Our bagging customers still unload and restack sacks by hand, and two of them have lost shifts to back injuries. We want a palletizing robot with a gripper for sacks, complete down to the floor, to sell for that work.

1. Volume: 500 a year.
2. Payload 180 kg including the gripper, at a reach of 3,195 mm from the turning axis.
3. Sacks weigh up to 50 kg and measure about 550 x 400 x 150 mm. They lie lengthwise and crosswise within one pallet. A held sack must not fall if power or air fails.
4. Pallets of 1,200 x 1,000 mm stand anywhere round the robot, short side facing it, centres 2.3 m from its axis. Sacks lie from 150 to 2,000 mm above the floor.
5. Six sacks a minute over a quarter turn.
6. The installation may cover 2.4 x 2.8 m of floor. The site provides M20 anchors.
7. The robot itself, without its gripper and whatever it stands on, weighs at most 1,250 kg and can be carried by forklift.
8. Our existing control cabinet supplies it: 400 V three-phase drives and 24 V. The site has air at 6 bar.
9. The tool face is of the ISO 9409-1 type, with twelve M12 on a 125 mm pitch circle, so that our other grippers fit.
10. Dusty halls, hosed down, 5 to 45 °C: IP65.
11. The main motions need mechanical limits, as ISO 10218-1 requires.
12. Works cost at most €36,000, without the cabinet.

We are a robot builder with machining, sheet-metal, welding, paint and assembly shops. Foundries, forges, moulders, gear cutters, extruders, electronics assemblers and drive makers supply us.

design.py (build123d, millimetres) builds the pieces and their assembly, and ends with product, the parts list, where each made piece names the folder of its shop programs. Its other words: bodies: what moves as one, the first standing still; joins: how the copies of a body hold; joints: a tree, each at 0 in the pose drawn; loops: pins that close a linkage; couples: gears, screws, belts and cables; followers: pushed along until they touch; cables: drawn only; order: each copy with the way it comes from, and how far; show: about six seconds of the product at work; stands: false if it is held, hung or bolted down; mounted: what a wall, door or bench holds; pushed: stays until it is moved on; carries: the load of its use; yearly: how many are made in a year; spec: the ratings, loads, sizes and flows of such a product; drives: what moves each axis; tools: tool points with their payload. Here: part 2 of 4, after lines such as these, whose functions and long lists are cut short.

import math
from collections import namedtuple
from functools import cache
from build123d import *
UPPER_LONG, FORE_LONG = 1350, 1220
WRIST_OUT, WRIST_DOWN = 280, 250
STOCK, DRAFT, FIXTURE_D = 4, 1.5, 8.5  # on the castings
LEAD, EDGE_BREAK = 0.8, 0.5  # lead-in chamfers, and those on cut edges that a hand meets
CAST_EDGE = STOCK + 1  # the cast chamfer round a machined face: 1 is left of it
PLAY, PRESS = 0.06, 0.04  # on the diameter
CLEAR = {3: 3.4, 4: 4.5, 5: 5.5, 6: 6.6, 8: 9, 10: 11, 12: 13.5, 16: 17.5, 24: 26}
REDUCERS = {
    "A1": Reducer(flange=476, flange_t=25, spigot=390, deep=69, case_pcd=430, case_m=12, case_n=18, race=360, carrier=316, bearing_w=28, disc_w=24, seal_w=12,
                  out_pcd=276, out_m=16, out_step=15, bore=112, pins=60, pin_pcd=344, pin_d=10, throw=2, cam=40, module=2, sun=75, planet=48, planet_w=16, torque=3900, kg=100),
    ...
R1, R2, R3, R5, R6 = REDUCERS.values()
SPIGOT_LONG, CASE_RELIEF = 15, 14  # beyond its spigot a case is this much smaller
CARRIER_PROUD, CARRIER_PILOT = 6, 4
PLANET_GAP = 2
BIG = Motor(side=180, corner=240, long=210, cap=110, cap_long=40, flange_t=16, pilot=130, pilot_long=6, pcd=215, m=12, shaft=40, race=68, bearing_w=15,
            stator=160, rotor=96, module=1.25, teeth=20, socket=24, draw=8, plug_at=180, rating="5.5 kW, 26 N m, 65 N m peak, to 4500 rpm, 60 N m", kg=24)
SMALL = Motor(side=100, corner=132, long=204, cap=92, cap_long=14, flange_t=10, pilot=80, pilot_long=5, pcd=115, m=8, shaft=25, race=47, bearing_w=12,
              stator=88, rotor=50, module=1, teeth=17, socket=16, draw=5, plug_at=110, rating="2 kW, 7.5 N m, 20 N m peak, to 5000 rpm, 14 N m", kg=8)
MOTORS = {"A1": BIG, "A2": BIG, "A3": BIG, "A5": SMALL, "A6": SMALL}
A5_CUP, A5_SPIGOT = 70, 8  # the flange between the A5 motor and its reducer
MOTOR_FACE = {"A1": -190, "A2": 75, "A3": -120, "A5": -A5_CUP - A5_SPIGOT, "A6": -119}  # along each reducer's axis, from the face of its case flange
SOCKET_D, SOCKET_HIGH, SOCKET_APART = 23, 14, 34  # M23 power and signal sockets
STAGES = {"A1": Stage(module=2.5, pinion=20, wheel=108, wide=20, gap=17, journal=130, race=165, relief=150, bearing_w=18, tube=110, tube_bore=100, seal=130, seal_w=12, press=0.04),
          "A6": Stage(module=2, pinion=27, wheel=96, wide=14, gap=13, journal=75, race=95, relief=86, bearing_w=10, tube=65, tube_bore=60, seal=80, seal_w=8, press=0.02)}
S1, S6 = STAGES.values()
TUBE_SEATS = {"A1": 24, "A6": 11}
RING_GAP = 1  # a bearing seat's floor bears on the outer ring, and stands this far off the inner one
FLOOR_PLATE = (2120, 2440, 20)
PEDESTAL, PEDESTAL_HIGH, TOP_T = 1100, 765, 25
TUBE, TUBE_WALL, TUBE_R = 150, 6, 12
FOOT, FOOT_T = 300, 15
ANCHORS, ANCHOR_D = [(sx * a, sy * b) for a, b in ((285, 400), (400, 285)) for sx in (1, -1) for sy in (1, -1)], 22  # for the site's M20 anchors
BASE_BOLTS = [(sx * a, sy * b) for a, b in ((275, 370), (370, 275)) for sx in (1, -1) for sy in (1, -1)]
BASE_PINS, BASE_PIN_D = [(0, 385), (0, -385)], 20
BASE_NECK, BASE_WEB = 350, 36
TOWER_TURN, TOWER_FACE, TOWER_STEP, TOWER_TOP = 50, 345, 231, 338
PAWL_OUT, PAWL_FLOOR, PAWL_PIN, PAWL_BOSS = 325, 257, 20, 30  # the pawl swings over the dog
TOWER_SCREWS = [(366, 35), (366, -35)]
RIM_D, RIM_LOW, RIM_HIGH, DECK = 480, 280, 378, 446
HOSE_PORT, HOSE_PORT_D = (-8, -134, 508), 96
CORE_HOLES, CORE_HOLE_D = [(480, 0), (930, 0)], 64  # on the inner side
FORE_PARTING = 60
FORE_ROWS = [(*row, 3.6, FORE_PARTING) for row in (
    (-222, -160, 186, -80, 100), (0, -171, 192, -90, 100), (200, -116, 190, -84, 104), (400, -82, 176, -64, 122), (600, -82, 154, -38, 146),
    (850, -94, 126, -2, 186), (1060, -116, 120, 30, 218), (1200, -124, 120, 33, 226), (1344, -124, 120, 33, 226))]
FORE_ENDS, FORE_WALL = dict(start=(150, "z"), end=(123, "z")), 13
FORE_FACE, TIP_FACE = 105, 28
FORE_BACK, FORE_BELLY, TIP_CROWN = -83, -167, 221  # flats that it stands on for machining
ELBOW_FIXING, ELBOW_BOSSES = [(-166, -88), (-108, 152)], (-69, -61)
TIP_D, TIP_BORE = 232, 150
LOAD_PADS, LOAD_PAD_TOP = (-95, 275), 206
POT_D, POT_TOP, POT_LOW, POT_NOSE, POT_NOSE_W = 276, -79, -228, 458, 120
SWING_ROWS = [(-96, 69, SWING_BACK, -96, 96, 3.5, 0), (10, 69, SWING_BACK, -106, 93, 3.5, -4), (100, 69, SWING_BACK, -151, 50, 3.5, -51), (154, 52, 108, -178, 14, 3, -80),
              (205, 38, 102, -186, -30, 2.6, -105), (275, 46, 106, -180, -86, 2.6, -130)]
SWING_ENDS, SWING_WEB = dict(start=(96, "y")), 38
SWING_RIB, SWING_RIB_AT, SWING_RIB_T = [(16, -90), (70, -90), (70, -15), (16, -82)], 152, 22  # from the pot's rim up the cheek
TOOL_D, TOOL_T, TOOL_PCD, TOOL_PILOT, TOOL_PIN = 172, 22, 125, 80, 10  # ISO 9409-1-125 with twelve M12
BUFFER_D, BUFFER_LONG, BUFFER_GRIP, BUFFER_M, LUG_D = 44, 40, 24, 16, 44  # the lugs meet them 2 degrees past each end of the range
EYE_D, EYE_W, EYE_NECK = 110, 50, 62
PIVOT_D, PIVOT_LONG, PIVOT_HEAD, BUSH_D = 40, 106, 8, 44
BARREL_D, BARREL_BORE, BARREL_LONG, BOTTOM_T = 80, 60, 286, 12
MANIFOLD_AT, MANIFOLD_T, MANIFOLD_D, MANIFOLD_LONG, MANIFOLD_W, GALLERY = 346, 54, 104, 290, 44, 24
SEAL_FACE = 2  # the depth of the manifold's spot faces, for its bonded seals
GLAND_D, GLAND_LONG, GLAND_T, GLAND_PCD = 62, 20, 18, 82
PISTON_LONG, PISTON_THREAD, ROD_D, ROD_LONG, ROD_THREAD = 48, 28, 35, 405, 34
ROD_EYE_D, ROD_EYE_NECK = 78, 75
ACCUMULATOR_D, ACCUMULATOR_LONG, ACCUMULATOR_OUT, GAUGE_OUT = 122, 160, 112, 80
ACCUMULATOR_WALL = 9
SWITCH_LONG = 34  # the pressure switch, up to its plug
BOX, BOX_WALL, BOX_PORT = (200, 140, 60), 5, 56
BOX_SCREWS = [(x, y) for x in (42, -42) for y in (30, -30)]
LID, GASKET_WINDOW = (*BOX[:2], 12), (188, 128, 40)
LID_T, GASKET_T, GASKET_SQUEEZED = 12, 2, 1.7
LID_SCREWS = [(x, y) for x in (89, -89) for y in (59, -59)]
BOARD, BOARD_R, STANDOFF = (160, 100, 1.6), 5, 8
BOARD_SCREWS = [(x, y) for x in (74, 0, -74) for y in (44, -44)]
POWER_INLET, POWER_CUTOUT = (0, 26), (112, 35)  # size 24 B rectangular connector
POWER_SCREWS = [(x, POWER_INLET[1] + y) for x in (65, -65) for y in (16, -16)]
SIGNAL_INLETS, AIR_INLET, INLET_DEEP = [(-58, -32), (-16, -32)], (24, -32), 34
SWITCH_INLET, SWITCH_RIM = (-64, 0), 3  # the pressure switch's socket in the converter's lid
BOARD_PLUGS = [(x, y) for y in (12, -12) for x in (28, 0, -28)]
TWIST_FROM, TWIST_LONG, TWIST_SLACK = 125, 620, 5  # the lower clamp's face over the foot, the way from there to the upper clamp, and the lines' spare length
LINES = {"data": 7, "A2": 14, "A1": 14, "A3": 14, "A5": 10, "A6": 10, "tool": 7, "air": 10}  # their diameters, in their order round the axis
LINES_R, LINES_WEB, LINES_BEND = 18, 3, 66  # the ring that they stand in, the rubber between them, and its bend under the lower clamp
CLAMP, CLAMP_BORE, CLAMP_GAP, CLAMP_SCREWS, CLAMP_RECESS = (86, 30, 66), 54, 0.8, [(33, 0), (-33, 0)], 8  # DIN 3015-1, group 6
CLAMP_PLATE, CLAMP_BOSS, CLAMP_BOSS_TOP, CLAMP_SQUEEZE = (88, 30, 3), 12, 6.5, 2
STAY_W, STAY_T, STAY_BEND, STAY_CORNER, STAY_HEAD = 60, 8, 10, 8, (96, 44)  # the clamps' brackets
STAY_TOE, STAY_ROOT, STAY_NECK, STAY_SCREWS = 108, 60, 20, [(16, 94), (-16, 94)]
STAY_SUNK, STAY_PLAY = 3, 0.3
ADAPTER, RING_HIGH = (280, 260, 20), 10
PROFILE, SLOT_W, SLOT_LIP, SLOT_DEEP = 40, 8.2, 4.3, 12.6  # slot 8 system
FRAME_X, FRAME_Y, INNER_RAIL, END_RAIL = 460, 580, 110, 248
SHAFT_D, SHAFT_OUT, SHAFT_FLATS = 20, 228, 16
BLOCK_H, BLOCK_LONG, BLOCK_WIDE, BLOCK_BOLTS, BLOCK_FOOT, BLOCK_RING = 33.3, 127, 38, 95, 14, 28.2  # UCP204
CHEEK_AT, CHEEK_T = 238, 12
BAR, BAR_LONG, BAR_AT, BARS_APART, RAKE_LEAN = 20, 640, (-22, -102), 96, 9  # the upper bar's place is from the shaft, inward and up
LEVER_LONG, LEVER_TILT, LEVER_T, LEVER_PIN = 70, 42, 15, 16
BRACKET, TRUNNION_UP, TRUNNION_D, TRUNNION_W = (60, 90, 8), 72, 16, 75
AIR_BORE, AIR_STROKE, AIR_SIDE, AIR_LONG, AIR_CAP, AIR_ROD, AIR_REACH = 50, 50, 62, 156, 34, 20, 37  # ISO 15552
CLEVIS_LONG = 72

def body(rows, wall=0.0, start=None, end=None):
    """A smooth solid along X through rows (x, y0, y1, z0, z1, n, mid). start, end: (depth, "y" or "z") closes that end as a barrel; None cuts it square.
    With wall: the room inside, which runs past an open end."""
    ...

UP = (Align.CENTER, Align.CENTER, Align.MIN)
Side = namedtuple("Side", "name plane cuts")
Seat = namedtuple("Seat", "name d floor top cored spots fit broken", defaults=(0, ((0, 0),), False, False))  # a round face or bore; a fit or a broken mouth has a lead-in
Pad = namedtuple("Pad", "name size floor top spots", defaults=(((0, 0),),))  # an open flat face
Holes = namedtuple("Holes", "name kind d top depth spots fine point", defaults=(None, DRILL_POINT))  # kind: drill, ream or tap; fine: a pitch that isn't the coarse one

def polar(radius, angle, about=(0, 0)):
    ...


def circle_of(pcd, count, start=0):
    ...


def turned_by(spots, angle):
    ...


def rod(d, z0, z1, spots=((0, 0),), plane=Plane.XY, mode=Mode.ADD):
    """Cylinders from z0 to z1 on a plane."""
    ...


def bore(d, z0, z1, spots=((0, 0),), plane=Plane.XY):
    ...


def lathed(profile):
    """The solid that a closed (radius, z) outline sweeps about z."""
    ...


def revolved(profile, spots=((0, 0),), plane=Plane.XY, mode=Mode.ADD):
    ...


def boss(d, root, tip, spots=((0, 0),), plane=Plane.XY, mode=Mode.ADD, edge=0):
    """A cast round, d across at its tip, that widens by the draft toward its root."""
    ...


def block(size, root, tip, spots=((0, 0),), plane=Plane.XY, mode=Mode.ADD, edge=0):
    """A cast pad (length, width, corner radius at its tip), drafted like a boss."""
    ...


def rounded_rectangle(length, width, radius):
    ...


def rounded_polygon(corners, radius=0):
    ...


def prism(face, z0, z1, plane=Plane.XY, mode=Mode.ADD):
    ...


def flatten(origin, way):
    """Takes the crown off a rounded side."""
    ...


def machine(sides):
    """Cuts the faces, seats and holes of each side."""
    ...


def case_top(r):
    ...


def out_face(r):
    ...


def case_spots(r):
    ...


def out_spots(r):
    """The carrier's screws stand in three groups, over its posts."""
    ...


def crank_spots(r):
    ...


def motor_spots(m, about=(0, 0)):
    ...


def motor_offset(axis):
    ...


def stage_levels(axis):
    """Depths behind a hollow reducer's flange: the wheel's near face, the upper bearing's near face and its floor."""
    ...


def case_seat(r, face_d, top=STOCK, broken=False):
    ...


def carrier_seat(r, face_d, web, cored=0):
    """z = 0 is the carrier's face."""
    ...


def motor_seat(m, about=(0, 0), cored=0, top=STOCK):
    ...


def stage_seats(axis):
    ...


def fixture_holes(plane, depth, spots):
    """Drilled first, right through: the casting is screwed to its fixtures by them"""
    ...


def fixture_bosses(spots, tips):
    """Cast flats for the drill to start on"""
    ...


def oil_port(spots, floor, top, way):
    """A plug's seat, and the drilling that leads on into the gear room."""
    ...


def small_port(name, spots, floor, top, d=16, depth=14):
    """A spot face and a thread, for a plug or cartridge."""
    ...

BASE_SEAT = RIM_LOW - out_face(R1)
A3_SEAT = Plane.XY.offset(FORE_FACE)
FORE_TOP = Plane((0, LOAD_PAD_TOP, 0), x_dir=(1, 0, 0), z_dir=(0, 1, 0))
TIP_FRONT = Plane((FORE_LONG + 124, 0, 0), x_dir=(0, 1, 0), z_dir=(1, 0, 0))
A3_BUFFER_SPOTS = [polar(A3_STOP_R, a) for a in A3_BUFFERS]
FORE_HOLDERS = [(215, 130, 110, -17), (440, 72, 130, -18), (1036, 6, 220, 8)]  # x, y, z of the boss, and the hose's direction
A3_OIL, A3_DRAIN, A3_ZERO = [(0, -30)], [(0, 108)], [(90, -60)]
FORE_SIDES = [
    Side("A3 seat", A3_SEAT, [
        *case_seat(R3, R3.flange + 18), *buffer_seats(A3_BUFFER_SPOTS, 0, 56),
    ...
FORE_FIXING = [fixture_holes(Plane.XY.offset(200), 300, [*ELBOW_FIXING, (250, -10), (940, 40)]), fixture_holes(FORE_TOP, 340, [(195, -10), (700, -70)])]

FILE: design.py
@cache
def fore_skin():
    with BuildPart() as skin:
        add(body(FORE_ROWS, **FORE_ENDS))
        for origin, way in (((100, 0, FORE_BACK), (0, 0, -1)), ((0, FORE_BELLY, 0), (0, -1, 0)), ((FORE_LONG, 0, TIP_CROWN), (0, 0, 1))):
            flatten(origin, way)
        boss(R3.flange + 6, FORE_PARTING + 2, FORE_FACE + STOCK, edge=CAST_EDGE)
        boss(48, FORE_PARTING + 2, FORE_FACE + STOCK, A3_BUFFER_SPOTS, edge=CAST_EDGE)
        boss(TIP_D, FORE_PARTING - 2, TIP_FACE - STOCK, [(FORE_LONG, 0)], edge=CAST_EDGE)
        for x, y, z, _ in FORE_HOLDERS:
            boss(38, z - 24, z + STOCK, [(x, y)], edge=CAST_EDGE)
        block((50, 100, 12), -50, STOCK, [(x, -20) for x in LOAD_PADS], FORE_TOP, edge=CAST_EDGE)
        fixture_bosses(ELBOW_FIXING, ELBOW_BOSSES)
    return skin.part


@cache
def fore_room():
    with BuildPart() as room:
        add(body(FORE_ROWS, FORE_WALL, **FORE_ENDS))
        revolved([(0, -120), (152, -120), (152, 50), (166, 62), (166, 120), (0, 120)], mode=Mode.SUBTRACT)  # the A3 gear pot
        rod(44, 60, 120, A3_BUFFER_SPOTS, mode=Mode.SUBTRACT)
        rod(40, -80, 0, A3_OIL, FORE_TOP, Mode.SUBTRACT)
        rod(R5.case_pcd + 24, 0, TIP_FACE + 30, [(FORE_LONG, 0)], mode=Mode.SUBTRACT)
        for x, y, z, _ in FORE_HOLDERS:
            boss(30, z + 10, z - 30, [(x, y)], mode=Mode.SUBTRACT)
        revolved([(0, -20), (TIP_BORE / 2 - 3, -20), (TIP_BORE / 2 - 1, FORE_PARTING + 4), (TIP_BORE / 2 - 3, 270), (0, 270)], [(FORE_LONG, 0)])
        block((130, 76, 30), 150, 268, [(FORE_LONG - 65, 0)])  # the way to the A5 motor's plugs
        boss(40, 8, -70, [(42, 150)], TIP_FRONT)
        boss(CORE_HOLE_D, 40, -90, [(620, 36)])
    return room.part


@cache
def fore_gear_room():
    wall, motor = R3.spigot / 2 - 3, MOTOR_FACE["A3"]
    with BuildPart() as room:
        revolved([(0, 40), (wall, 40), (wall - 2, -82), (wall - 7, -87), (96, -87), (88, -106), (25, -106), (25, motor - STOCK), (BIG.corner / 2, motor - STOCK),
                  (BIG.corner / 2 + 2, motor + 1), (128, motor + 1), (131, -230), (0, -230)], plane=A3_SEAT)
    return room.part


def make_forearm():
    with BuildPart() as arm:
        add(fore_skin())
        for room in (fore_room(), fore_gear_room()):
            add(room, mode=Mode.SUBTRACT)
        machine(FORE_FIXING + FORE_SIDES)
    return arm.part


# ================================================================ Swing frame
A5_CARRIER = Plane((0, out_face(R5) + A5_CUP - TIP_FACE, 0), x_dir=(1, 0, 0), z_dir=(0, -1, 0))
A5_HEADS = Plane((0, A5_CARRIER.origin.Y + SWING_WEB, 0), x_dir=(1, 0, 0), z_dir=(0, 1, 0))
A6_SEAT = Plane((WRIST_OUT, 0, TOOL_T + out_face(R6) - WRIST_DOWN), x_dir=(1, 0, 0), z_dir=(0, 0, -1))
A6_MOTOR = Plane((WRIST_OUT + motor_offset("A6"), 0, POT_TOP), x_dir=(1, 0, 0), z_dir=(0, 0, 1))
A6_OIL, A6_ZERO, A5_OIL, A5_ZERO = [(-120, -76)], [(-190, -80)], [(0, 0)], [(60, 70)]
A6_DRAIN, POT_SIDE = [(WRIST_OUT, 172)], POT_D / 2 - A5_HEADS.origin.Y

SWING_SIDES = [
    Side("A6 seat", A6_SEAT, [*case_seat(R6, R6.flange + 6, A6_SEAT.origin.Z - POT_LOW, broken=True), *stage_seats("A6")]),
    Side("A6 motor seat", A6_MOTOR, [
        *motor_seat(SMALL), Seat("pinion bore", 64, -29, -SMALL.pilot_long - 1), Seat("tube bore", S6.tube + 3, -12, -2, 50, [(-motor_offset("A6"), 0)], broken=True),
        *oil_port(A6_OIL, -4, 0, 16), *small_port("cartridge", A6_ZERO, -4, 0, 10)]),
    Side("A5 seat", A5_CARRIER, carrier_seat(R5, 172, SWING_WEB + 10)),
    Side("cheek", A5_HEADS, [Seat("screw recess", R5.out_pcd + 26, 0, 15), *oil_port(A5_OIL, 0, 0, SWING_WEB - 12)[1:], *small_port("cartridge", A5_ZERO, 6, 15, 10),
                             *oil_port(A6_DRAIN, POT_SIDE - 6, POT_SIDE, 18)])]
SWING_FIXING = [fixture_holes(Plane.XY.offset(POT_TOP), 155, [(394, 81), (394, -81)]), fixture_holes(Plane.XZ.offset(-30), 100, [(112, 5), (100, -110), (125, -55)])]


def pot_outline(grow):
    """Round about A6, drawn out to a flat nose under the motor."""
    with BuildSketch() as sketch:
        with BuildLine():
            left, right = (polar(POT_D / 2 + grow, a, (WRIST_OUT, 0)) for a in (63, -63))
            ThreePointArc(left, (WRIST_OUT - POT_D / 2 - grow, 0), right)
            Polyline(right, (POT_NOSE + grow, -POT_NOSE_W / 2 - 0.6 * grow), (POT_NOSE + grow, POT_NOSE_W / 2 + 0.6 * grow), left)
        make_face()
        fillet(sketch.vertices().group_by(Axis.X)[-1], 24 + grow)
    return sketch.face()


@cache
def swing_skin():
    with BuildPart() as skin:
        loft([Pos(0, 0, z) * pot_outline(grow) for z, grow in ((POT_LOW, -4), (POT_LOW + 1, -3), (POT_TOP - 7, 1), (POT_TOP - 2, -3))], ruled=True)
        for way in (1, -1):
            flatten((WRIST_OUT, way * (POT_D / 2 - 1), POT_TOP), (0, way, 0))
        add(body(SWING_ROWS, **SWING_ENDS))
        prism(rounded_polygon(SWING_RIB), SWING_RIB_AT, SWING_RIB_AT + SWING_RIB_T, Plane.YZ)
        block((104, 104, 20), -6, STOCK, plane=A6_MOTOR, edge=CAST_EDGE)
        boss(160, -16, CARRIER_PILOT + STOCK, plane=A5_CARRIER, edge=CAST_EDGE)
        block((24, 84, 10), POT_LOW - 1, POT_TOP - 80, [(POT_NOSE - 29, 0)], mode=Mode.SUBTRACT)
    return skin.part


@cache
def swing_room():
    _, near, _ = stage_levels("A6")
    wall = R6.spigot / 2 - 3
    with BuildPart() as room:
        revolved([(0, 70), (R6.flange / 2, 70), (R6.flange / 2 - 1, STOCK), (wall, STOCK), (wall - 0.5, 1 - near), (62, 1 - near), (60, STOCK - near),
                  (29, STOCK - near), (27, -150), (0, -150)], plane=A6_SEAT)
        block((84, 92, 24), -66, -27, [(-6, 0)], A6_MOTOR)
    return room.part


def make_swing_frame():
    with BuildPart() as frame:
        add(swing_skin())
        add(swing_room(), mode=Mode.SUBTRACT)
        machine(SWING_FIXING + SWING_SIDES)
    return frame.part


# ================================================================ Turned, flat and toothed pieces: shared forms
def turned(outside, inside=()):
    """The (radius, z) outline of a turned piece from its steps (diameter, from, to), with a lead-in at each end."""
    def run(steps, way):
        points = [(d / 2, z) for d, z0, z1 in steps for z in (z0, z1)]
        (r0, z0), (r1, z1) = points[0], points[-1]
        return [(r0 - way * 0.5, z0), (r0, z0 + 0.5), *points[1:-1], (r1, z1 - 0.5), (r1 - way * 0.5, z1)]
    return run(outside, 1) + (run(inside, -1)[::-1] if inside else [(0, outside[-1][2]), (0, outside[0][1])])


def turned_piece(steps, sides=()):
    with BuildPart() as piece:
        revolved(turned(*steps))
        machine(sides)
    return piece.part


def flat_piece(outline, thickness, sides=()):
    with BuildPart() as piece:
        prism(outline, 0, thickness)
        machine(sides)
    return piece.part


def pierced(outline, *holes):
    """An outline less round holes, given as (diameter, spots)."""
    with BuildSketch() as sketch:
        add(outline)
        for d, spots in holes:
            with Locations(*spots):
                Circle(d / 2, mode=Mode.SUBTRACT)
    return sketch.face()


def from_above(z, *cuts):
    return Side("top", Plane.XY.offset(z), cuts)


def from_below(z, *cuts):
    return Side("underside", Plane((0, 0, z), x_dir=(1, 0, 0), z_dir=(0, 0, -1)), cuts)


def from_end(origin, way, *cuts):
    return Side("end", Plane(origin, x_dir=(0, 1, 0), z_dir=(way, 0, 0)), cuts)


BACKLASH = 0.06  # of the module, off each tooth


@cache
def gear_outline(module, teeth, grow=0.0):
    """Involute teeth of 20 degrees, one of them on +x; grow widens it into a socket."""
    pitch = module * teeth / 2
    base, root, tip = pitch * math.cos(math.radians(20)), pitch - 1.25 * module + 5 * grow, pitch + module + 5 * grow

    def half(r):
        involute = [math.tan(a) - a for a in (math.radians(20), math.acos(min(base / r, 1)))]
        return math.degrees((math.pi * module / 2 - BACKLASH * module + 2 * grow) / (2 * pitch) + involute[0] - involute[1])

    start, edges = max(base, root), []
    radii = (start, (start + tip) / 2, tip)
    for k in range(teeth):
        a, b = 360 * k / teeth, 360 * (k + 1) / teeth
        rise, fall = ([polar(r, a + way * half(r)) for r in radii] for way in (-1, 1))
        edges += [Edge.make_three_point_arc(*rise), Edge.make_line(rise[2], fall[2]), Edge.make_three_point_arc(*fall[::-1]),
                  Edge.make_line(polar(root, a + half(start)), polar(root, b - half(start)))]
        if base > root:
            edges += [Edge.make_line(polar(root, a - half(start)), rise[0]), Edge.make_line(fall[0], polar(root, a + half(start)))]
    return Face(Wire(edges))


def hob(module, teeth, z0, z1):
    """Cuts the gaps of a spur gear or spline into its blank."""
    prism(Face(Wire.make_circle(module * (teeth / 2 + 2)), [gear_outline(module, teeth).outer_wire()]), z0, z1, mode=Mode.SUBTRACT)


def tip_d(module, teeth):
    return module * (teeth + 2)


def under_root(module, teeth):
    return math.floor(module * (teeth - 2.5) - 0.2)


# ================================================================ Pedestal
LEG_LONG, RAIL_LONG = PEDESTAL_HIGH - FOOT_T - TOP_T, PEDESTAL - 2 * TUBE
TOP_PLATE_SIDES = [from_above(TOP_T, Holes("locating pins", "ream", BASE_PIN_D, 0, TOP_T + 2, BASE_PINS))]
LOCATING_PIN = ([(BASE_PIN_D + PRESS, -24, 0), (BASE_PIN_D - PLAY, 0, 15)],)
SWORD_LAND, SWORD_FLANK, SWORD_FROM = 3.5, 30, 0.5  # a diamond pin after DIN 6321 C: its lands lie across the line of the two pins


def floor_plate_outline():
    return pierced(rounded_rectangle(*FLOOR_PLATE[:2], 12), (ANCHOR_D, ANCHORS))


def foot_plate_outline():
    return rounded_rectangle(FOOT, FOOT, 8)


def top_plate_outline():
    return pierced(rounded_rectangle(PEDESTAL, PEDESTAL, TUBE_R), (CLEAR[24], BASE_BOLTS))


def pedestal_plate(outline, thickness, sides=()):
    """Its upper edge is broken; the lower one lies on the floor or in a weld."""
    with BuildPart() as plate:
        prism(outline, 0, thickness)
        chamfer(plate.faces().sort_by(Axis.Z)[-1].outer_wire().edges(), EDGE_BREAK)
        machine(sides)
    return plate.part


def make_floor_plate():
    return pedestal_plate(floor_plate_outline(), FLOOR_PLATE[2])


def make_foot_plate():
    return pedestal_plate(foot_plate_outline(), FOOT_T)


def make_top_plate():
    return pedestal_plate(top_plate_outline(), TOP_T, TOP_PLATE_SIDES)


def square_tube(long):
    with BuildPart() as tube:
        with BuildSketch():
            RectangleRounded(TUBE, TUBE, TUBE_R)
            RectangleRounded(TUBE - 2 * TUBE_WALL, TUBE - 2 * TUBE_WALL, TUBE_R - TUBE_WALL, mode=Mode.SUBTRACT)
        extrude(amount=long)
    return tube.part


def make_leg():
    return square_tube(LEG_LONG)


def make_rail():
    return square_tube(RAIL_LONG)


def make_locating_pin():
    return turned_piece(LOCATING_PIN)


def sword_corners():
    """The rhombus whose flanks leave the two lands."""
    slope = math.tan(math.radians(SWORD_FLANK))
    tip = math.sqrt((BASE_PIN_D - PLAY) ** 2 - SWORD_LAND ** 2) / 2 + SWORD_LAND / 2 / slope
    return [(tip, 0), (0, -tip * slope), (-tip, 0), (0, tip * slope)]


def make_sword_pin():
    with BuildPart() as pin:
        revolved(turned(*LOCATING_PIN))
        with BuildSketch(Plane.XY.offset(SWORD_FROM)):
            Circle(BASE_PIN_D)
            add(rounded_polygon(sword_corners()[::-1]), mode=Mode.SUBTRACT)
        extrude(amount=BASE_PIN_D, mode=Mode.SUBTRACT)
    return pin.part


# ================================================================ On the base: rating plate and the A1 stop
# The dog's finger takes the pawl along by a greased peg, the head of a cap screw, until a pad meets the tower half a degree past each end of A1's range.
PAWL_HIGH, PAWL_SWING, COVER_T, DOG_T = TOWER_TOP - PAWL_FLOOR - 1, 53, 10, 15
PAWL_HUB, PAWL_NOSE, PEG_OUT, PEG_M, PEG_LONG = 17, 14, 60, 16, 30  # radii round the pin and the peg, and the way between them
PAD, PAD_R, PAD_FROM = (22, PAWL_HIGH - 2, 10), 2, 16
EAR_FACE = TOWER_FACE - PAWL_OUT - PAD[2]
FINGER_W, FINGER_ROOT, FINGER_FROM, FINGER_TIP = 16, 34, 282, 304  # its flanks are parallel where the peg bears
PAWL_PIN_END = 15
PAWL_AXLE = ([(PAWL_PIN - PLAY, -27, PAWL_HIGH + 0.5), (PAWL_PIN_END, PAWL_HIGH + 0.5, PAWL_HIGH + COVER_T)],)  # the cover keeps it in by its shoulder
DOG_SCREWS = [polar(R1.case_pcd / 2, a) for a in (-20, 0, 20)]
PAWL_SIDES = [from_below(0, Holes("pivot", "drill", PAWL_PIN + 0.25, 0, PAWL_HIGH + 1, [(0, 0)]), Holes("peg", "tap", PEG_M, 0, PEG_LONG + 4, [(-PEG_OUT, 0)]))]


def rating_plate_outline():
    return rounded_rectangle(130, 104, 4)


def make_rating_plate():
    return flat_piece(rating_plate_outline(), 1)


def pawl_outline():
    """Hub and nose, and an ear on each side whose face is parallel to the tower at the end of the swing."""
    ear = turned_by([(EAR_FACE, 0), (EAR_FACE, PAD_FROM + PAD[0] + 4)], PAWL_SWING)
    flank = [*ear, polar(PAWL_NOSE, 120, (-PEG_OUT, 0))]
    with BuildSketch() as sketch:
        with BuildLine():
            Polyline(*flank[::-1], *[(x, -y) for x, y in flank])
            RadiusArc(flank[-1], (flank[-1][0], -flank[-1][1]), -PAWL_NOSE)
        make_face()
        Circle(PAWL_HUB)
        fillet(sketch.vertices().filter_by_position(Axis.X, -PEG_OUT, 0), 3)
    return sketch.face()


def make_stop_pawl():
    return flat_piece(pawl_outline(), PAWL_HIGH, PAWL_SIDES)


def make_pawl_pad():
    return flat_piece(rounded_rectangle(*PAD[:2], PAD_R), PAD[2])


def make_pawl_pin():
    return turned_piece(PAWL_AXLE)


def tower_cover_outline():
    return pierced(rounded_polygon([(272, 26), (272, -26), (345, -52), (387, -52), (387, 52), (345, 52)], 14), (CLEAR[10], TOWER_SCREWS), (PAWL_PIN_END + 0.5, [(PAWL_OUT, 0)]))


def make_tower_cover():
    return flat_piece(tower_cover_outline(), COVER_T)


def stop_dog_outline():
    finger = [(math.sqrt(236 ** 2 - FINGER_ROOT ** 2 / 4), -FINGER_ROOT / 2), (FINGER_FROM, -FINGER_W / 2), (FINGER_TIP, -FINGER_W / 2)]
    with BuildSketch() as sketch:
        with BuildLine():
            ThreePointArc(polar(196, 25), (196, 0), polar(196, -25))
            Line(polar(196, -25), polar(236, -25))
            RadiusArc(polar(236, -25), finger[0], -236)
            Polyline(*finger, *[(x, -y) for x, y in finger[::-1]])
            RadiusArc((finger[0][0], FINGER_ROOT / 2), polar(236, 25), -236)
            Line(polar(236, 25), polar(196, 25))
        make_face()
        fillet(sketch.vertices().filter_by(lambda corner: math.isclose(abs(corner.Y), FINGER_ROOT / 2)), DOG_T / 2)
    return pierced(sketch.face(), (CLEAR[R1.case_m], DOG_SCREWS))


def make_stop_dog():
    return flat_piece(stop_dog_outline(), DOG_T)


# ================================================================ Cycloidal reducers, bought: z = 0 is the face of the case's flange, the carrier looks to +z
def disc_level(r, k):
    """The middle of disc 0 or 1."""
    return r.bearing_w - r.deep + 1 + r.disc_w / 2 + k * (r.disc_w + 1)


def carrier_level(r):
    return disc_level(r, 1) + r.disc_w / 2 + 1


def face_groove(r):
    """The inside of the O-ring's groove in the carrier's face, between its bore and its screws."""
    return r.bore + 28


def journal_d(r):
    return round(0.6 * r.cam)


def crank_bearing_w(r):
    return round(0.4 * r.cam)


def needle_d(r):
    return round(r.cam / 9 * 2) / 2


def posts(r, grow=0):
    reach = crank_spots(r)[0][0]
    with BuildSketch() as sketch:
        with PolarLocations(reach, 3, 60):
            SlotOverall(reach + 2 * grow, r.cam + 2 * grow, rotation=90)
    return sketch.sketch


def make_reducer_case(r):
    with BuildPart() as case:
        revolved(turned([(r.spigot - CASE_RELIEF, -r.deep, -SPIGOT_LONG), (r.spigot - PLAY, -SPIGOT_LONG, -10), (r.spigot - 4.8, -10, -6), (r.spigot - PLAY, -6, 0),
                         (r.flange, 0, r.flange_t), (r.spigot - CASE_RELIEF, r.flange_t, case_top(r))],
                        [(r.race, -r.deep, r.bearing_w - r.deep), (r.pin_pcd, r.bearing_w - r.deep, carrier_level(r)), (r.race, carrier_level(r), case_top(r))]))
        rod(r.pin_d, r.bearing_w - r.deep + 0.5, carrier_level(r) - 0.5, circle_of(r.pin_pcd, r.pins))  # the ring pins
        bore(CLEAR[r.case_m], 0, r.flange_t, case_spots(r))
    return case.part


def make_reducer_carrier(r, stage=None):
    """Output flange and hold flange, joined by three posts."""
    with BuildPart() as carrier:
        rod(r.carrier - PLAY, carrier_level(r), out_face(r))
        chamfer(carrier.edges().sort_by(Axis.Z)[-1], 0.5)
        prism(posts(r), r.bearing_w - r.deep, carrier_level(r))
        rod(r.carrier - PLAY, -r.deep, r.bearing_w - r.deep)
        bore(r.bore, -r.deep, out_face(r))
        bore(r.cam - 3, -r.deep, carrier_level(r) + r.bearing_w, crank_spots(r))
        bore(r.cam, r.bearing_w - r.deep - crank_bearing_w(r), carrier_level(r) + crank_bearing_w(r), crank_spots(r))
        bore(r.out_m, out_face(r), out_face(r) - 2 * r.out_m, out_spots(r))
        prism(pierced(Face(Wire.make_circle(face_groove(r) / 2 + 4)), (face_groove(r), [(0, 0)])), out_face(r) - 2.4, out_face(r), mode=Mode.SUBTRACT)
        if stage:
            bore(stage.race, -r.deep, stage.bearing_w - r.deep)
            bore(stage.relief, -r.deep, stage.bearing_w - r.deep + RING_GAP)
    return carrier.part


def make_cycloid_disc(r):
    """One lobe fewer than the case has pins. The second disc is the first turned over."""
    ring, points = r.pin_pcd / 2, []
    for k in range(8 * (r.pins - 1)):
        t = 2 * math.pi * k / (8 * (r.pins - 1))
        path = Vector(ring * math.cos(t) - r.throw * math.cos(r.pins * t), ring * math.sin(t) - r.throw * math.sin(r.pins * t))
        normal = Vector(ring * math.cos(t) - r.throw * r.pins * math.cos(r.pins * t), ring * math.sin(t) - r.throw * r.pins * math.sin(r.pins * t)).normalized()
        points.append((path - normal * (r.pin_d / 2 + 0.2)).rotate(Axis.Z, 90))
    lobes = [Edge.make_three_point_arc(*(points[(k + i) % len(points)] for i in span)) for k in range(0, len(points), 8) for span in ((-1, 0, 1), (1, 4, 7))]
    with BuildPart() as disc:
        prism(pierced(Face(Wire(lobes)), (r.cam, crank_spots(r)), (r.bore + 2 * r.throw + 2, [(0, 0)])), -r.disc_w / 2, r.disc_w / 2)
        prism(posts(r, r.throw + 0.5), -r.disc_w, r.disc_w, mode=Mode.SUBTRACT)
    return disc.part


def make_crankshaft(r):
    """Two cams, half a turn apart, and the planet gear."""
    with BuildPart() as crank:
        prism(gear_outline(r.module, r.planet), -r.deep - PLANET_GAP - r.planet_w, -r.deep - PLANET_GAP)
        rod(journal_d(r) - PLAY, -r.deep - PLANET_GAP, carrier_level(r) + r.bearing_w - 0.2)
        for k, way in enumerate((1, -1)):
            rod(r.cam - 2 * needle_d(r) - PLAY, disc_level(r, k) - way * (r.disc_w / 2 + 0.8), disc_level(r, k) + way * r.disc_w / 2, [(0, way * r.throw)])
    return crank.part


def make_needle_bearing(r):
    """Rollers in their cage, between a cam and its disc."""
    pcd = r.cam - needle_d(r)
    with BuildPart() as bearing:
        rod(pcd + 1, -r.disc_w / 2, r.disc_w / 2)
        bore(pcd - 1, -r.disc_w / 2, r.disc_w / 2)
        rod(needle_d(r), 1 - r.disc_w / 2, r.disc_w / 2 - 1, circle_of(pcd, 16))
    return bearing.part


def make_crank_bearing(r):
    """Cone, tapered rollers and cup."""
    high, wide = (r.cam - journal_d(r)) / 2, crank_bearing_w(r)
    with BuildPart() as bearing:
        with BuildSketch(Plane.XZ):
            with Locations(((r.cam - high) / 2, wide / 2)):
                Rectangle(high, wide)
                Rectangle(0.3 * high, 2 * wide, rotation=10, mode=Mode.SUBTRACT)
                Rectangle(0.4 * high, 0.7 * wide, rotation=10)
        revolve(axis=Axis.Z)
    return bearing.part

def make_ball_bearing(d, outside, wide):
    """Inner ring, row of balls and outer ring."""
    mid, high = (d + outside) / 4, (outside - d) / 2
    with BuildPart() as bearing:
        with BuildSketch(Plane.XZ):
            with Locations((mid, wide / 2)):
                Rectangle(high, wide)
                Rectangle(0.4 * high, wide, mode=Mode.SUBTRACT)
                RegularPolygon(0.32 * high, 8, rotation=22.5)
        revolve(axis=Axis.Z)
    return bearing.part


def make_lip_seal(d, outside, wide):
    r0, r1 = d / 2, outside / 2
    return lathed([(r0 + 1, 0), (r1, 0), (r1, wide), (r1 - 1.5, wide), (r1 - 1.5, 2), (r0 + 2.5, 2), (r0 + 2, wide - 1), (r0 - 0.2, wide - 2)])


def make_cup_seal(d):
    """For a groove 5 deep over d; its lips look to +z, the pressure."""
    return lathed([(d / 2 + r, z) for r, z in ((0.2, 0), (4.8, 0), (5.4, 6), (4, 7), (2.5, 3), (1, 7), (-0.4, 6))])


def make_o_ring(groove, cord):
    with BuildPart() as ring:
        Torus((groove + cord) / 2, cord / 2)
    return ring.part


# ================================================================ Servo motors, bought: z = 0 is the flange's face, the shaft looks to +z
def motor_levels(m):
    """The front wall's inside, the stator's back, and the end cover's inside."""
    return -m.bearing_w - 8, round(-0.68 * m.long), m.bearing_w + 3 - m.long


def socket_plane(m):
    return Plane((0, m.side / 2, -m.plug_at), x_dir=(1, 0, 0), z_dir=(0, 1, 0))


SOCKET_SPOTS = [(SOCKET_APART / 2, 0), (-SOCKET_APART / 2, 0)]


def make_motor_housing(m):
    front, back, _ = motor_levels(m)
    with BuildPart() as housing:
        with BuildSketch():
            Rectangle(m.side, m.side)
            Circle(m.corner / 2, mode=Mode.INTERSECT)
        extrude(amount=-m.long)
        with BuildSketch(Plane.XY.offset(-m.flange_t)):  # room for the screws
            with PolarLocations(m.pcd / 2 + 2 * m.m, 4, 45):
                RectangleRounded(6 * m.m, 6 * m.m, m.m)
        extrude(amount=-m.long, mode=Mode.SUBTRACT)
        with BuildSketch(Plane.XY.offset(front - 6), Plane.XY.offset(back - 4)):  # the seams of the end shields
            Rectangle(2 * m.side, 2 * m.side)
            Rectangle(m.side - 2, m.side - 2, mode=Mode.SUBTRACT)
        extrude(amount=-1.5, mode=Mode.SUBTRACT)
        revolved(turned([(m.pilot - PLAY, -1, 1), (m.pilot - 3.2, 1, 3.7), (m.pilot - PLAY, 3.7, m.pilot_long)]))
        rod(SOCKET_D, 0, SOCKET_HIGH, SOCKET_SPOTS, socket_plane(m))
        bore(CLEAR[m.m], 0, -m.flange_t, motor_spots(m))
        bore(m.stator, front, -m.long)
        bore(m.race, front, front + m.bearing_w)
        bore(m.shaft + 12, front, m.pilot_long)
    return housing.part


def make_motor_stator(m):
    front, back, _ = motor_levels(m)
    ends = (back, back + 14), (back + 14, front - 18), (front - 18, front - 4)  # winding head, laminations, winding head
    return turned_piece(([(m.stator - less, *z) for less, z in zip((10, 0, 10), ends)], [(m.rotor + more, *z) for more, z in zip((8, 2, 8), ends)]))


def make_motor_rotor(m):
    front, back, _ = motor_levels(m)
    with BuildPart() as rotor:
        revolved(turned([(m.shaft / 2, 5 - m.long - m.cap_long, 2 - m.long), (m.shaft - PLAY, 2 - m.long, back - 22), (m.rotor, back - 22, back - 18),  # resolver journal, brake disc
                         (m.shaft - PLAY, back - 18, back + 14), (m.rotor, back + 14, front - 18), (m.shaft + 6, front - 18, front - 0.1), (m.shaft - PLAY, front - 0.1, m.pilot_long)]))
        prism(gear_outline(m.module, m.teeth, 0.04), m.pilot_long - m.socket, m.pilot_long, mode=Mode.SUBTRACT)
        bore(m.draw, m.pilot_long - m.socket, m.pilot_long - m.socket - 3 * m.draw)
    return rotor.part


def make_motor_brake(m):
    """Magnet, armature and friction plate round the rotor's disc."""
    _, back, cover = motor_levels(m)
    return turned_piece(([(m.stator - 8, cover, back - 10)], [(m.shaft + 8, cover, back - 22.3), (m.rotor + 4, back - 22.3, back - 17.7), (m.shaft + 8, back - 17.7, back - 10)]))


def make_motor_resolver(m):
    return turned_piece(([(m.race - 6, 4 - m.long - m.cap_long, -m.long)], [(m.shaft / 2 + 1, 4 - m.long - m.cap_long, -m.long)]))


def make_motor_cover(m):
    cover, end = motor_levels(m)[2], -m.long - m.cap_long
    with BuildPart() as cap:
        rod(m.cap, -m.long, end)
        chamfer(cap.edges().sort_by(Axis.Z)[0], 3)
        rod(m.stator, -m.long, cover)
        bore(m.race, cover, cover - m.bearing_w)
        bore(m.race - 6, cover, end + 4)
    return cap.part


PLUG_AXIS, PLUG_LONG = 24, 52


def make_motor_plug():
    """Angled M23 plug; its cable leaves along +y."""
    with BuildPart() as plug:
        rod(28, 2, PLUG_AXIS + 12)
        rod(20, 0, -PLUG_LONG, [(0, PLUG_AXIS)], Plane.XZ)
        bore(SOCKET_D, 0, SOCKET_HIGH)
    return plug.part


# ================================================================ Pinions, centre gears and cable tubes
SHOULDERED, SHANK_D, SHANK_NECK = "A1", 34, 16  # the draw screw pulls this pinion's shank onto the end of the motor's shaft


def pinion_teeth(axis):
    """Module, teeth, from and to of the spline and of the gear, measured from the motor's flange."""
    r, m, s = REDUCERS[axis], MOTORS[axis], STAGES.get(axis)
    near, wide = (stage_levels(axis)[0], s.wide) if s else (r.deep + PLANET_GAP, r.planet_w)
    z0, z1 = sorted(abs(MOTOR_FACE[axis] + depth) for depth in (near, near + wide))
    floor = m.pilot_long - m.socket
    spline = (floor + 1, m.pilot_long - SHANK_NECK) if axis == SHOULDERED else (floor, m.pilot_long)
    return (m.module, m.teeth, *spline), (*((s.module, s.pinion) if s else (r.module, r.sun)), z0 - 1, z1 + 1)


def pinion_steps(axis):
    (m0, n0, z0, z1), (m1, n1, z2, z3) = pinion_teeth(axis)
    neck = min(under_root(m0, n0), under_root(m1, n1))  # the hob runs out here
    shank = [(neck, z1, z2)] if z2 - z1 < 70 else [(neck, z1, z1 + 14), (tip_d(m0, n0), z1 + 14, z2 - 14), (neck, z2 - 14, z2)]
    if axis == SHOULDERED:
        shank = [(neck, z1, z1 + SHANK_NECK), (SHANK_D, z1 + SHANK_NECK, z2)]
    return [(tip_d(m0, n0), z0, z1), *shank, (tip_d(m1, n1), z2, z3)], [(CLEAR[MOTORS[axis].draw], z0, z3)]


def make_pinion(axis):
    with BuildPart() as pinion:
        revolved(turned(*pinion_steps(axis)))
        for teeth in pinion_teeth(axis):
            hob(*teeth)
    return pinion.part


def centre_gear_teeth(axis):
    r, s, wheel = REDUCERS[axis], STAGES[axis], stage_levels(axis)[0]
    return (s.module, s.wheel, -wheel - s.wide, -wheel), (r.module, r.sun, s.gap - wheel, -r.deep - 1)


def centre_gear_steps(axis):
    r, s, (_, near, floor) = REDUCERS[axis], STAGES[axis], stage_levels(axis)
    (m0, n0, z0, z1), (m1, n1, z2, z3) = centre_gear_teeth(axis)
    neck, end = under_root(m1, n1), s.bearing_w - r.deep - 1
    return ([(s.journal - PLAY, 1 - floor, 0.1 - near), (neck, 0.1 - near, z0), (tip_d(m0, n0), z0, z1), (neck, z1, z2), (tip_d(m1, n1), z2, z3),
             (neck, z3, -r.deep - 0.1), (s.journal - PLAY, -r.deep - 0.1, end)], [(s.tube + 2, 1 - floor, end)])


def make_centre_gear(axis):
    with BuildPart() as gear:
        revolved(turned(*centre_gear_steps(axis)))
        for teeth in centre_gear_teeth(axis):
            hob(*teeth)
    return gear.part


def cable_tube_steps(axis):
    s, face, top = STAGES[axis], out_face(REDUCERS[axis]), -stage_levels(axis)[2] - STAGES[axis].seal_w - 11
    end = face + TUBE_SEATS[axis]
    return [(s.tube - PLAY, top, face), (s.tube + 1.5 * PRESS, face, end)], [(s.tube_bore, top, end)]


def make_cable_tube(axis):
    return turned_piece(cable_tube_steps(axis))


# ================================================================ The two clamps of the A1 harness
CLAMP_LEVELS = {"Lower": TWIST_FROM - CLAMP[1] / 2, "Upper": TWIST_FROM + TWIST_LONG + CLAMP[1] / 2}
STAY_LEVELS = {"Lower": BASE_SEAT - BASE_WEB + STAY_SUNK, "Upper": DECK - STAY_SUNK}
STAY_FACE = CLAMP[2] / 2 + CLAMP_PLATE[2]
STAY_FOOT = [from_below(0, Holes("screws", "drill", CLEAR[8], 0, STAY_T + 1, [(x, -y) for x, y in STAY_SCREWS]))]


def line_spot(line):
    """Each line takes its share of the ring."""
    shares, k = [d + LINES_WEB for d in LINES.values()], list(LINES).index(line)
    return polar(LINES_R, 360 * (sum(shares[:k]) + (shares[k] - shares[0]) / 2) / sum(shares))


def stay_reach(end):
    return abs(CLAMP_LEVELS[end] - STAY_LEVELS[end])


def stay_line(end):
    """The middle of the strip, as (y, z) from the axis and the foot's underside. The upper one leans in over the tube's mouth."""
    y, z, top = STAY_FACE + STAY_T / 2, STAY_T / 2, stay_reach(end) + STAY_HEAD[1] / 2
    bends = [(STAY_ROOT, z), (y, top - STAY_HEAD[1] - STAY_NECK)] if end == "Upper" else [(y, z)]
    return [(STAY_TOE, z), *bends, (y, top)]


def stay_outline(start, end):
    """A strip with a wider head."""
    half = [(STAY_W / 2, start), (STAY_W / 2, end - STAY_HEAD[1]), (STAY_HEAD[0] / 2, end - STAY_HEAD[1]), (STAY_HEAD[0] / 2, end)]
    return rounded_polygon(half + [(-x, y) for x, y in half[::-1]], STAY_CORNER)


def make_clamp_bracket(end):
    line = stay_line(end)
    with BuildPart() as bracket:
        with BuildLine(Plane.YZ) as middle:
            FilletPolyline(*line, radius=STAY_BEND + STAY_T / 2)
        with BuildSketch(Plane.XZ.offset(-STAY_TOE)) as strip:
            Rectangle(STAY_HEAD[0], STAY_T, align=(Align.CENTER, Align.MIN))
        sweep(strip.sketch, middle.wire())
        prism(stay_outline(-STAY_W, line[-1][1]), -STAY_TOE - 1, 0, Plane.XZ, Mode.INTERSECT)
        fillet(bracket.edges().filter_by(Axis.Z).group_by(Axis.Y)[-1], STAY_CORNER)
        machine(STAY_FOOT)
    return bracket.part


def make_clamp_plate():
    with BuildPart() as plate:
        Box(*CLAMP_PLATE, align=UP)
        revolved(turned([(CLAMP_BOSS, 1, CLAMP_BOSS_TOP)]), CLAMP_SCREWS)
        bore(6, 0, CLAMP_BOSS_TOP, CLAMP_SCREWS)
    return plate.part


def make_clamp_half():
    """The recesses in its back take the plate's bosses or the screws' heads."""
    long, wide, high = CLAMP
    with BuildPart() as half:
        Box(long, wide, (high - CLAMP_GAP) / 2, align=UP)
        bore(CLAMP_BORE, -wide, wide, [(0, high / 2)], Plane.XZ)
        bore(CLEAR[6], 0, high, CLAMP_SCREWS)
        bore(CLAMP_BOSS + 0.5, 0, CLAMP_RECESS, CLAMP_SCREWS)
    return half.part


def make_clamp_insert():
    """Slit to each of its holes, so that the lines go in with their plugs on."""
    half = CLAMP[1] / 2
    with BuildPart() as insert:
        revolved(turned([(CLAMP_BORE + CLAMP_SQUEEZE, -half, half)]))
        for line, d in LINES.items():
            revolved([(0, -half), (d / 2 + LEAD, -half), (d / 2, 5 - half), (d / 2, half - 5), (d / 2 + LEAD, half), (0, half)], [line_spot(line)], mode=Mode.SUBTRACT)
    return insert.part


# ================================================================ A5 motor flange, tool flange and small fittings
MOTOR_FLANGE = ([(TIP_BORE + 3.8, -A5_SPIGOT, 0), (TIP_D, 0, A5_CUP)],
                [(SMALL.pilot, -A5_SPIGOT, 19), (R5.spigot - 10, 19, A5_CUP - SPIGOT_LONG - 2), (R5.spigot, A5_CUP - SPIGOT_LONG - 2, A5_CUP)])
MOTOR_FLANGE_SIDES = [from_below(0, Holes("reducer screws", "drill", CLEAR[R5.case_m], 0, A5_CUP + 0.5, case_spots(R5)), Holes("motor screws", "tap", SMALL.m, A5_SPIGOT, 17.5, motor_spots(SMALL))),
                      Side("drain", Plane((0, TIP_D / 2, A5_CUP / 2), x_dir=(1, 0, 0), z_dir=(0, 1, 0)), oil_port([(0, 0)], -4, 0, 11))]
TOOL_SCREWS, TOOL_DOWEL = circle_of(TOOL_PCD, 12, 15), [(TOOL_PCD / 2, 0)]
TOOL_FLANGE = ([(TOOL_D, 0, TOOL_T + CARRIER_PILOT)],
               [(TOOL_PILOT, 0, 7), (S6.tube_bore, 7, TOOL_T - TUBE_SEATS["A6"]), (S6.tube, TOOL_T - TUBE_SEATS["A6"], TOOL_T), (R6.carrier, TOOL_T, TOOL_T + CARRIER_PILOT)])
TOOL_FLANGE_SIDES = [from_below(0, Seat("screw heads", 15, -9, 0, 0, out_spots(R6)), Holes("carrier screws", "drill", CLEAR[R6.out_m], -9, 14, out_spots(R6)),
                                Holes("tool screws", "tap", 12, 0, TOOL_T + 4, TOOL_SCREWS), Holes("tool pin", "ream", TOOL_PIN, 0, 11, TOOL_DOWEL))]
CARTRIDGE = ([(10, -11, -3), (7.5, -3, 0), (18, 0, 14)], [(4, -11, 14)])


def make_motor_flange():
    return turned_piece(MOTOR_FLANGE, MOTOR_FLANGE_SIDES)


def make_tool_flange():
    return turned_piece(TOOL_FLANGE, TOOL_FLANGE_SIDES)


def make_zeroing_cartridge():
    return turned_piece(CARTRIDGE)


def hexagon(across):
    with BuildSketch() as sketch:
        RegularPolygon(across / 2, 6, major_radius=False)
    return sketch.face()


def make_oil_plug():
    with BuildPart() as plug:  # DIN 908 M16 x 1.5
        revolved(turned([(16, -12, 0), (21, 0, 4)]))
        prism(hexagon(8), -4, 4, mode=Mode.SUBTRACT)
    return plug.part


def make_buffer():
    return turned_piece(([(BUFFER_D, 0, BUFFER_LONG)], [(CLEAR[BUFFER_M], 0, BUFFER_GRIP), (26, BUFFER_GRIP, BUFFER_LONG)]))


def make_port_grommet():
    return turned_piece(([(HOSE_PORT_D + 1, -10, 0), (HOSE_PORT_D + 12, 0, 4)], [(HOSE_PORT_D - 9, -10, 4)]))


def make_box_grommet():
    """Slit to each of its holes, so that cables go in with their plugs on."""
    with BuildPart() as grommet:
        revolved(turned([(BOX_PORT + 2, -14, BOX_WALL), (BOX_PORT + 8, BOX_WALL, BOX_WALL + 2)]))
        bore(7, -14, BOX_WALL + 2, [(x / 2, y / 2) for x, y in BOARD_PLUGS])
    return grommet.part


def holder_height(d):
    return d / 2 + 14


def make_hose_holder(d):
    """A clamp ring on a foot; the hose runs along x, and the screw is driven through the ring."""
    with BuildPart() as holder:
        prism(rounded_rectangle(32, 30, 5), 0, 20)
        rod(d + 18, -20, 20, [(0, holder_height(d))], Plane.YZ)
        bore(d + 1, -20, 20, [(0, holder_height(d))], Plane.YZ)
        bore(CLEAR[8], 0, 5)
        bore(15, 5, 2 * d)
    return holder.part


# ================================================================ Counterbalance: z along the cylinder, from its pivot
GLAND_SCREWS = circle_of(GLAND_PCD, 6, 30)
ACCUMULATOR_SPOTS = [(ACCUMULATOR_OUT, 0), (-ACCUMULATOR_OUT, 0)]
BARREL_SEAT = EYE_NECK + BOTTOM_T + BARREL_LONG - MANIFOLD_AT
BUSH_SEAT = from_above(EYE_W, Seat("bush seat", BUSH_D, -EYE_W - 1, 0, fit=True))
ROD_EYE_SIDES = [BUSH_SEAT, from_end((ROD_EYE_NECK, 0, EYE_W / 2), 1, Holes("rod thread", "tap", 24, 0, ROD_THREAD + 4, [(0, 0)], 2))]
MANIFOLD_SIDES = [
    from_above(MANIFOLD_T, Seat("gland seat", GLAND_D, -MANIFOLD_T - 1, 0, fit=True), Holes("gland screws", "tap", 8, 0, 16, GLAND_SCREWS)),
    from_below(0, Seat("barrel seat", BARREL_D + 0.4, -BARREL_SEAT, 0, GLAND_D), Seat("accumulator faces", 40, -SEAL_FACE, 0, 0, ACCUMULATOR_SPOTS),
               Holes("accumulators", "tap", 18, -SEAL_FACE, 17, ACCUMULATOR_SPOTS, 1.5)),
    *[from_end((way * MANIFOLD_LONG / 2, 0, GALLERY), way, *small_port("plug", [(0, 0)], -SEAL_FACE, 0, 16, 15), Holes("gallery", "drill", 10, -20, 96, [(0, 0)])) for way in (1, -1)],
    *[Side(f"{name} port", Plane((x, MANIFOLD_W / 2, GALLERY), x_dir=(1, 0, 0), z_dir=(0, 1, 0)), small_port(name, [(0, 0)], -SEAL_FACE, 0, 12, 14.5))
      for name, x in (("gauge", GAUGE_OUT), ("switch", -GAUGE_OUT))]]
GLAND = ([(GLAND_D - PLAY, -GLAND_LONG, -12), (GLAND_D - 4.8, -12, -8), (GLAND_D - PLAY, -8, 0), (MANIFOLD_D - 4, 0, GLAND_T)],
         [(ROD_D + 10, -GLAND_LONG, 8 - GLAND_LONG), (ROD_D, 8 - GLAND_LONG, GLAND_T)])
GLAND_SIDES = [from_above(GLAND_T, Holes("screws", "drill", CLEAR[8], 0, GLAND_T + 1, GLAND_SCREWS))]
PISTON_GROOVE = (-34, -26)
PISTON = ([(BARREL_BORE - 0.1, -PISTON_LONG, PISTON_GROOVE[0]), (BARREL_BORE - 10, *PISTON_GROOVE), (BARREL_BORE - 0.1, PISTON_GROOVE[1], 0)],)
PISTON_SIDES = [from_above(0, Holes("rod thread", "tap", 24, 0, PISTON_THREAD + 3.5, [(0, 0)], 2))]  # blind, so that no oil gets past by it
PISTON_ROD = ([(24, -PISTON_THREAD, -4), (21, -4, 0), (ROD_D - PLAY, 0, ROD_LONG), (21, ROD_LONG, ROD_LONG + 4), (24, ROD_LONG + 4, ROD_LONG + ROD_THREAD)],)
PIVOT_PIN = ([(PIVOT_D - PLAY, -PIVOT_LONG, 0), (56, 0, PIVOT_HEAD)], [(CLEAR[12], -PIVOT_LONG, -5), (20, -5, PIVOT_HEAD)])


def eye_outline(d, neck, wide):
    with BuildSketch() as sketch:
        Circle(d / 2)
        Rectangle(neck, wide, align=(Align.MIN, Align.CENTER))
        fillet([v for v in sketch.vertices() if 1 < v.X < neck - 1], 12)
    return sketch.face()


def cylinder_eye_outline():
    return eye_outline(EYE_D, EYE_NECK, 56)


def rod_eye_outline():
    return eye_outline(ROD_EYE_D, ROD_EYE_NECK, 46)


def manifold_outline():
    with BuildSketch() as sketch:
        Circle(MANIFOLD_D / 2)
        Rectangle(MANIFOLD_LONG, MANIFOLD_W)
        fillet([v for v in sketch.vertices() if abs(v.X) < MANIFOLD_D], 12)
    return sketch.face()


def cylinder_bottom_outline():
    return Face(Wire.make_circle(BARREL_D / 2 + 4))


BOTTOM_SIDES = [from_above(BOTTOM_T, Holes("air vent", "drill", 3, 0, BOTTOM_T + 1, [(0, 27.5)]))]  # the eye is welded on its two narrow flanks, clear of it


def make_cylinder_eye():
    return flat_piece(cylinder_eye_outline(), EYE_W, [BUSH_SEAT])


def make_cylinder_bottom():
    return flat_piece(cylinder_bottom_outline(), BOTTOM_T, BOTTOM_SIDES)


def make_barrel():
    return make_ring(BARREL_BORE, BARREL_D, BARREL_LONG)


def make_manifold():
    return flat_piece(manifold_outline(), MANIFOLD_T, MANIFOLD_SIDES)


def make_gland():
    return turned_piece(GLAND, GLAND_SIDES)


def make_piston():
    return turned_piece(PISTON, PISTON_SIDES)


def make_piston_rod():
    return turned_piece(PISTON_ROD)


def make_rod_eye():
    return flat_piece(rod_eye_outline(), EYE_W, ROD_EYE_SIDES)


def make_pivot_pin():
    return turned_piece(PIVOT_PIN)


def make_accumulator():
    """Oil port toward -z, gas valve on top, a diaphragm across the shell."""
    r, z0, z1 = ACCUMULATOR_D / 2, 16, 16 + ACCUMULATOR_LONG
    with BuildPart() as accumulator:
        with BuildSketch(Plane.XZ):
            with Locations((0, (z0 + z1) / 2)):
                RectangleRounded(2 * r, z1 - z0, r - 8)
                RectangleRounded(2 * (r - ACCUMULATOR_WALL), z1 - z0 - 2 * ACCUMULATOR_WALL, r - 8 - ACCUMULATOR_WALL, mode=Mode.SUBTRACT)
                Rectangle(2 * r + 2, 4)
            split(bisect_by=Plane.YZ)
        revolve(axis=Axis.Z)
        rod(18, -12, 0)
        prism(hexagon(32), 0, z0 + 3)
        rod(28, z1 - 3, z1 + 12)
        bore(8, -12, z0 + ACCUMULATOR_WALL + 2)
    return accumulator.part


def make_pressure_switch():
    """Its M12 plug comes onto the far end."""
    with BuildPart() as switch:
        rod(12, -12, 0)
        prism(hexagon(22), 0, 10)
        rod(24, 10, SWITCH_LONG)
        rod(12, SWITCH_LONG, SWITCH_LONG + 9)
    return switch.part


def make_pressure_gauge():
    with BuildPart() as gauge:
        rod(12, -12, 0)
        prism(hexagon(19), 0, 10)
        rod(63, 10, 36)
        bore(57, 34, 36)
    return gauge.part


# ================================================================ Connector plate and converter box
BOX_SIDES = [from_above(BOX[2], Pad("rim", (BOX[0] + 10, BOX[1] + 20), 0, 3), Holes("lid screws", "tap", 5, 0, 14, LID_SCREWS)),
             from_below(0, Pad("back", (BOX[0] + 10, BOX[1] + 20), 0, 3), Seat("cable port", BOX_PORT, -BOX_WALL - 1, 0), Holes("screws", "drill", CLEAR[6], 0, BOX_WALL + 1, BOX_SCREWS))]
LID_HOLES = Holes("lid screws", "drill", CLEAR[5], 0, LID_T + 1, LID_SCREWS)
CONNECTOR_PLATE_SIDES = [from_above(LID_T, LID_HOLES, Holes("motor connector", "tap", 4, 0, LID_T + 2, POWER_SCREWS), Holes("sockets", "tap", 20, 0, LID_T + 3, SIGNAL_INLETS, 1.5),
                                    Holes("air inlet", "tap", 16, 0, LID_T + 3, [AIR_INLET], 1.5))]
CONVERTER_LID_SIDES = [from_below(0, LID_HOLES, Holes("standoffs", "tap", 3, 0, 6.5, BOARD_SCREWS), Holes("switch socket", "tap", 16, 0, LID_T + 3, [SWITCH_INLET], 1.5))]


def box_skin():
    with BuildPart() as skin:
        block((BOX[0] - 3, BOX[1] - 3, 11), BOX[2] + 3, -3)
    return skin.part


def box_room():
    with BuildPart() as room:
        block((BOX[0] - 3 - 2 * BOX_WALL, BOX[1] - 3 - 2 * BOX_WALL, 40), BOX[2] + 10, BOX_WALL)
        fillet(room.edges().group_by(Axis.Z)[0], 4)
    return room.part


def make_box():
    with BuildPart() as box:
        add(box_skin())
        add(box_room(), mode=Mode.SUBTRACT)
        machine(BOX_SIDES)
    return box.part


def lid_outline():
    return rounded_rectangle(*LID)


def gasket_outline():
    return pierced((lid_outline() - rounded_rectangle(*GASKET_WINDOW)).face(), (CLEAR[5], LID_SCREWS))


def connector_plate_outline():
    return (lid_outline() - Pos(*POWER_INLET) * rounded_rectangle(*POWER_CUTOUT, 3)).face()


def make_gasket():
    return flat_piece(gasket_outline(), GASKET_T)


def make_connector_plate():
    return flat_piece(connector_plate_outline(), LID_T, CONNECTOR_PLATE_SIDES)


def make_converter_lid():
    return flat_piece(lid_outline(), LID_T, CONVERTER_LID_SIDES)


def make_converter_board():
    return flat_piece(pierced(rounded_rectangle(*BOARD[:2], BOARD_R), (3.2, BOARD_SCREWS)), BOARD[2])


def make_standoff():
    with BuildPart() as standoff:
        prism(hexagon(5.5), 0, STANDOFF)
        rod(3, -5, 0)
        bore(3, 2, STANDOFF)
    return standoff.part


def make_motor_connector():
    with BuildPart() as connector:
        prism(pierced(Pos(*POWER_INLET) * rounded_rectangle(140, 44, 4), (CLEAR[4], POWER_SCREWS)), 0, 4)
        prism(Pos(*POWER_INLET) * rounded_rectangle(118, 42, 5), 4, 28)
        prism(Pos(*POWER_INLET) * rounded_rectangle(POWER_CUTOUT[0] - 2, POWER_CUTOUT[1] - 2, 3), -12, 0)
        prism(Pos(*POWER_INLET) * rounded_rectangle(110, 34, 3), 16, 28, mode=Mode.SUBTRACT)
        rod(4, 16, 25, [(POWER_INLET[0] + 20 * i, POWER_INLET[1] + 8 * j - 12) for i in range(-2, 3) for j in range(4)])
    return connector.part


def make_signal_socket():
    return turned_piece(([(17, -INLET_DEEP, -12), (20, -12, 0), (28, 0, 5), (23, 5, 22)], [(7, -INLET_DEEP, 8), (18, 8, 22)]))


def make_switch_socket():
    return turned_piece(([(16, -11, 0), (20, 0, SWITCH_RIM), (12, SWITCH_RIM, SWITCH_RIM + 9)],))


def make_air_inlet():
    return turned_piece(([(16, -16, 0), (22, 0, 6), (17, 6, 20)], [(10, -16, 20)]))


# ================================================================ Gripper
SIDE_RAIL, CROSS_LONG = (FRAME_X - PROFILE) / 2, FRAME_X - 2 * PROFILE
CROSS_RAILS = (END_RAIL, INNER_RAIL, -INNER_RAIL, -END_RAIL)
SHAFT_DOWN, SHAFT_HALF = ADAPTER[2] + PROFILE + BLOCK_H, CHEEK_AT + CHEEK_T - 0.5
RAKE = Pos(*BAR_AT) * Rot(0, 0, -RAKE_LEAN)  # a comb's frame: on its shaft, x inward, y up, z along the shaft
LEVER_END = Vector(polar(LEVER_LONG, LEVER_TILT))
TRUNNION = Vector(SHAFT_OUT - END_RAIL, SHAFT_DOWN - ADAPTER[2] + TRUNNION_UP)
AIR_FRONT = (LEVER_END - TRUNNION).length - CLEVIS_LONG - AIR_REACH  # from the trunnions to the cylinder's front face
AIR_PORTS = [(0, AIR_CAP / 2 - AIR_FRONT), (0, AIR_LONG - AIR_CAP / 2 - AIR_FRONT)]
AIR_TOP = Plane((0, AIR_SIDE / 2, 0), x_dir=(1, 0, 0), z_dir=(0, 1, 0))
CENTRING_RING = ([(TOOL_PILOT + 1.5 * PRESS, -RING_HIGH / 2, 0), (TOOL_PILOT - PLAY, 0, RING_HIGH / 2)], [(S6.tube_bore, -RING_HIGH / 2, RING_HIGH / 2)])
GRUB = Plane((0, 0, 13.5), x_dir=(1, 0, 0), z_dir=(0, -1, 0)).offset((SHAFT_D - PLAY) / 2)
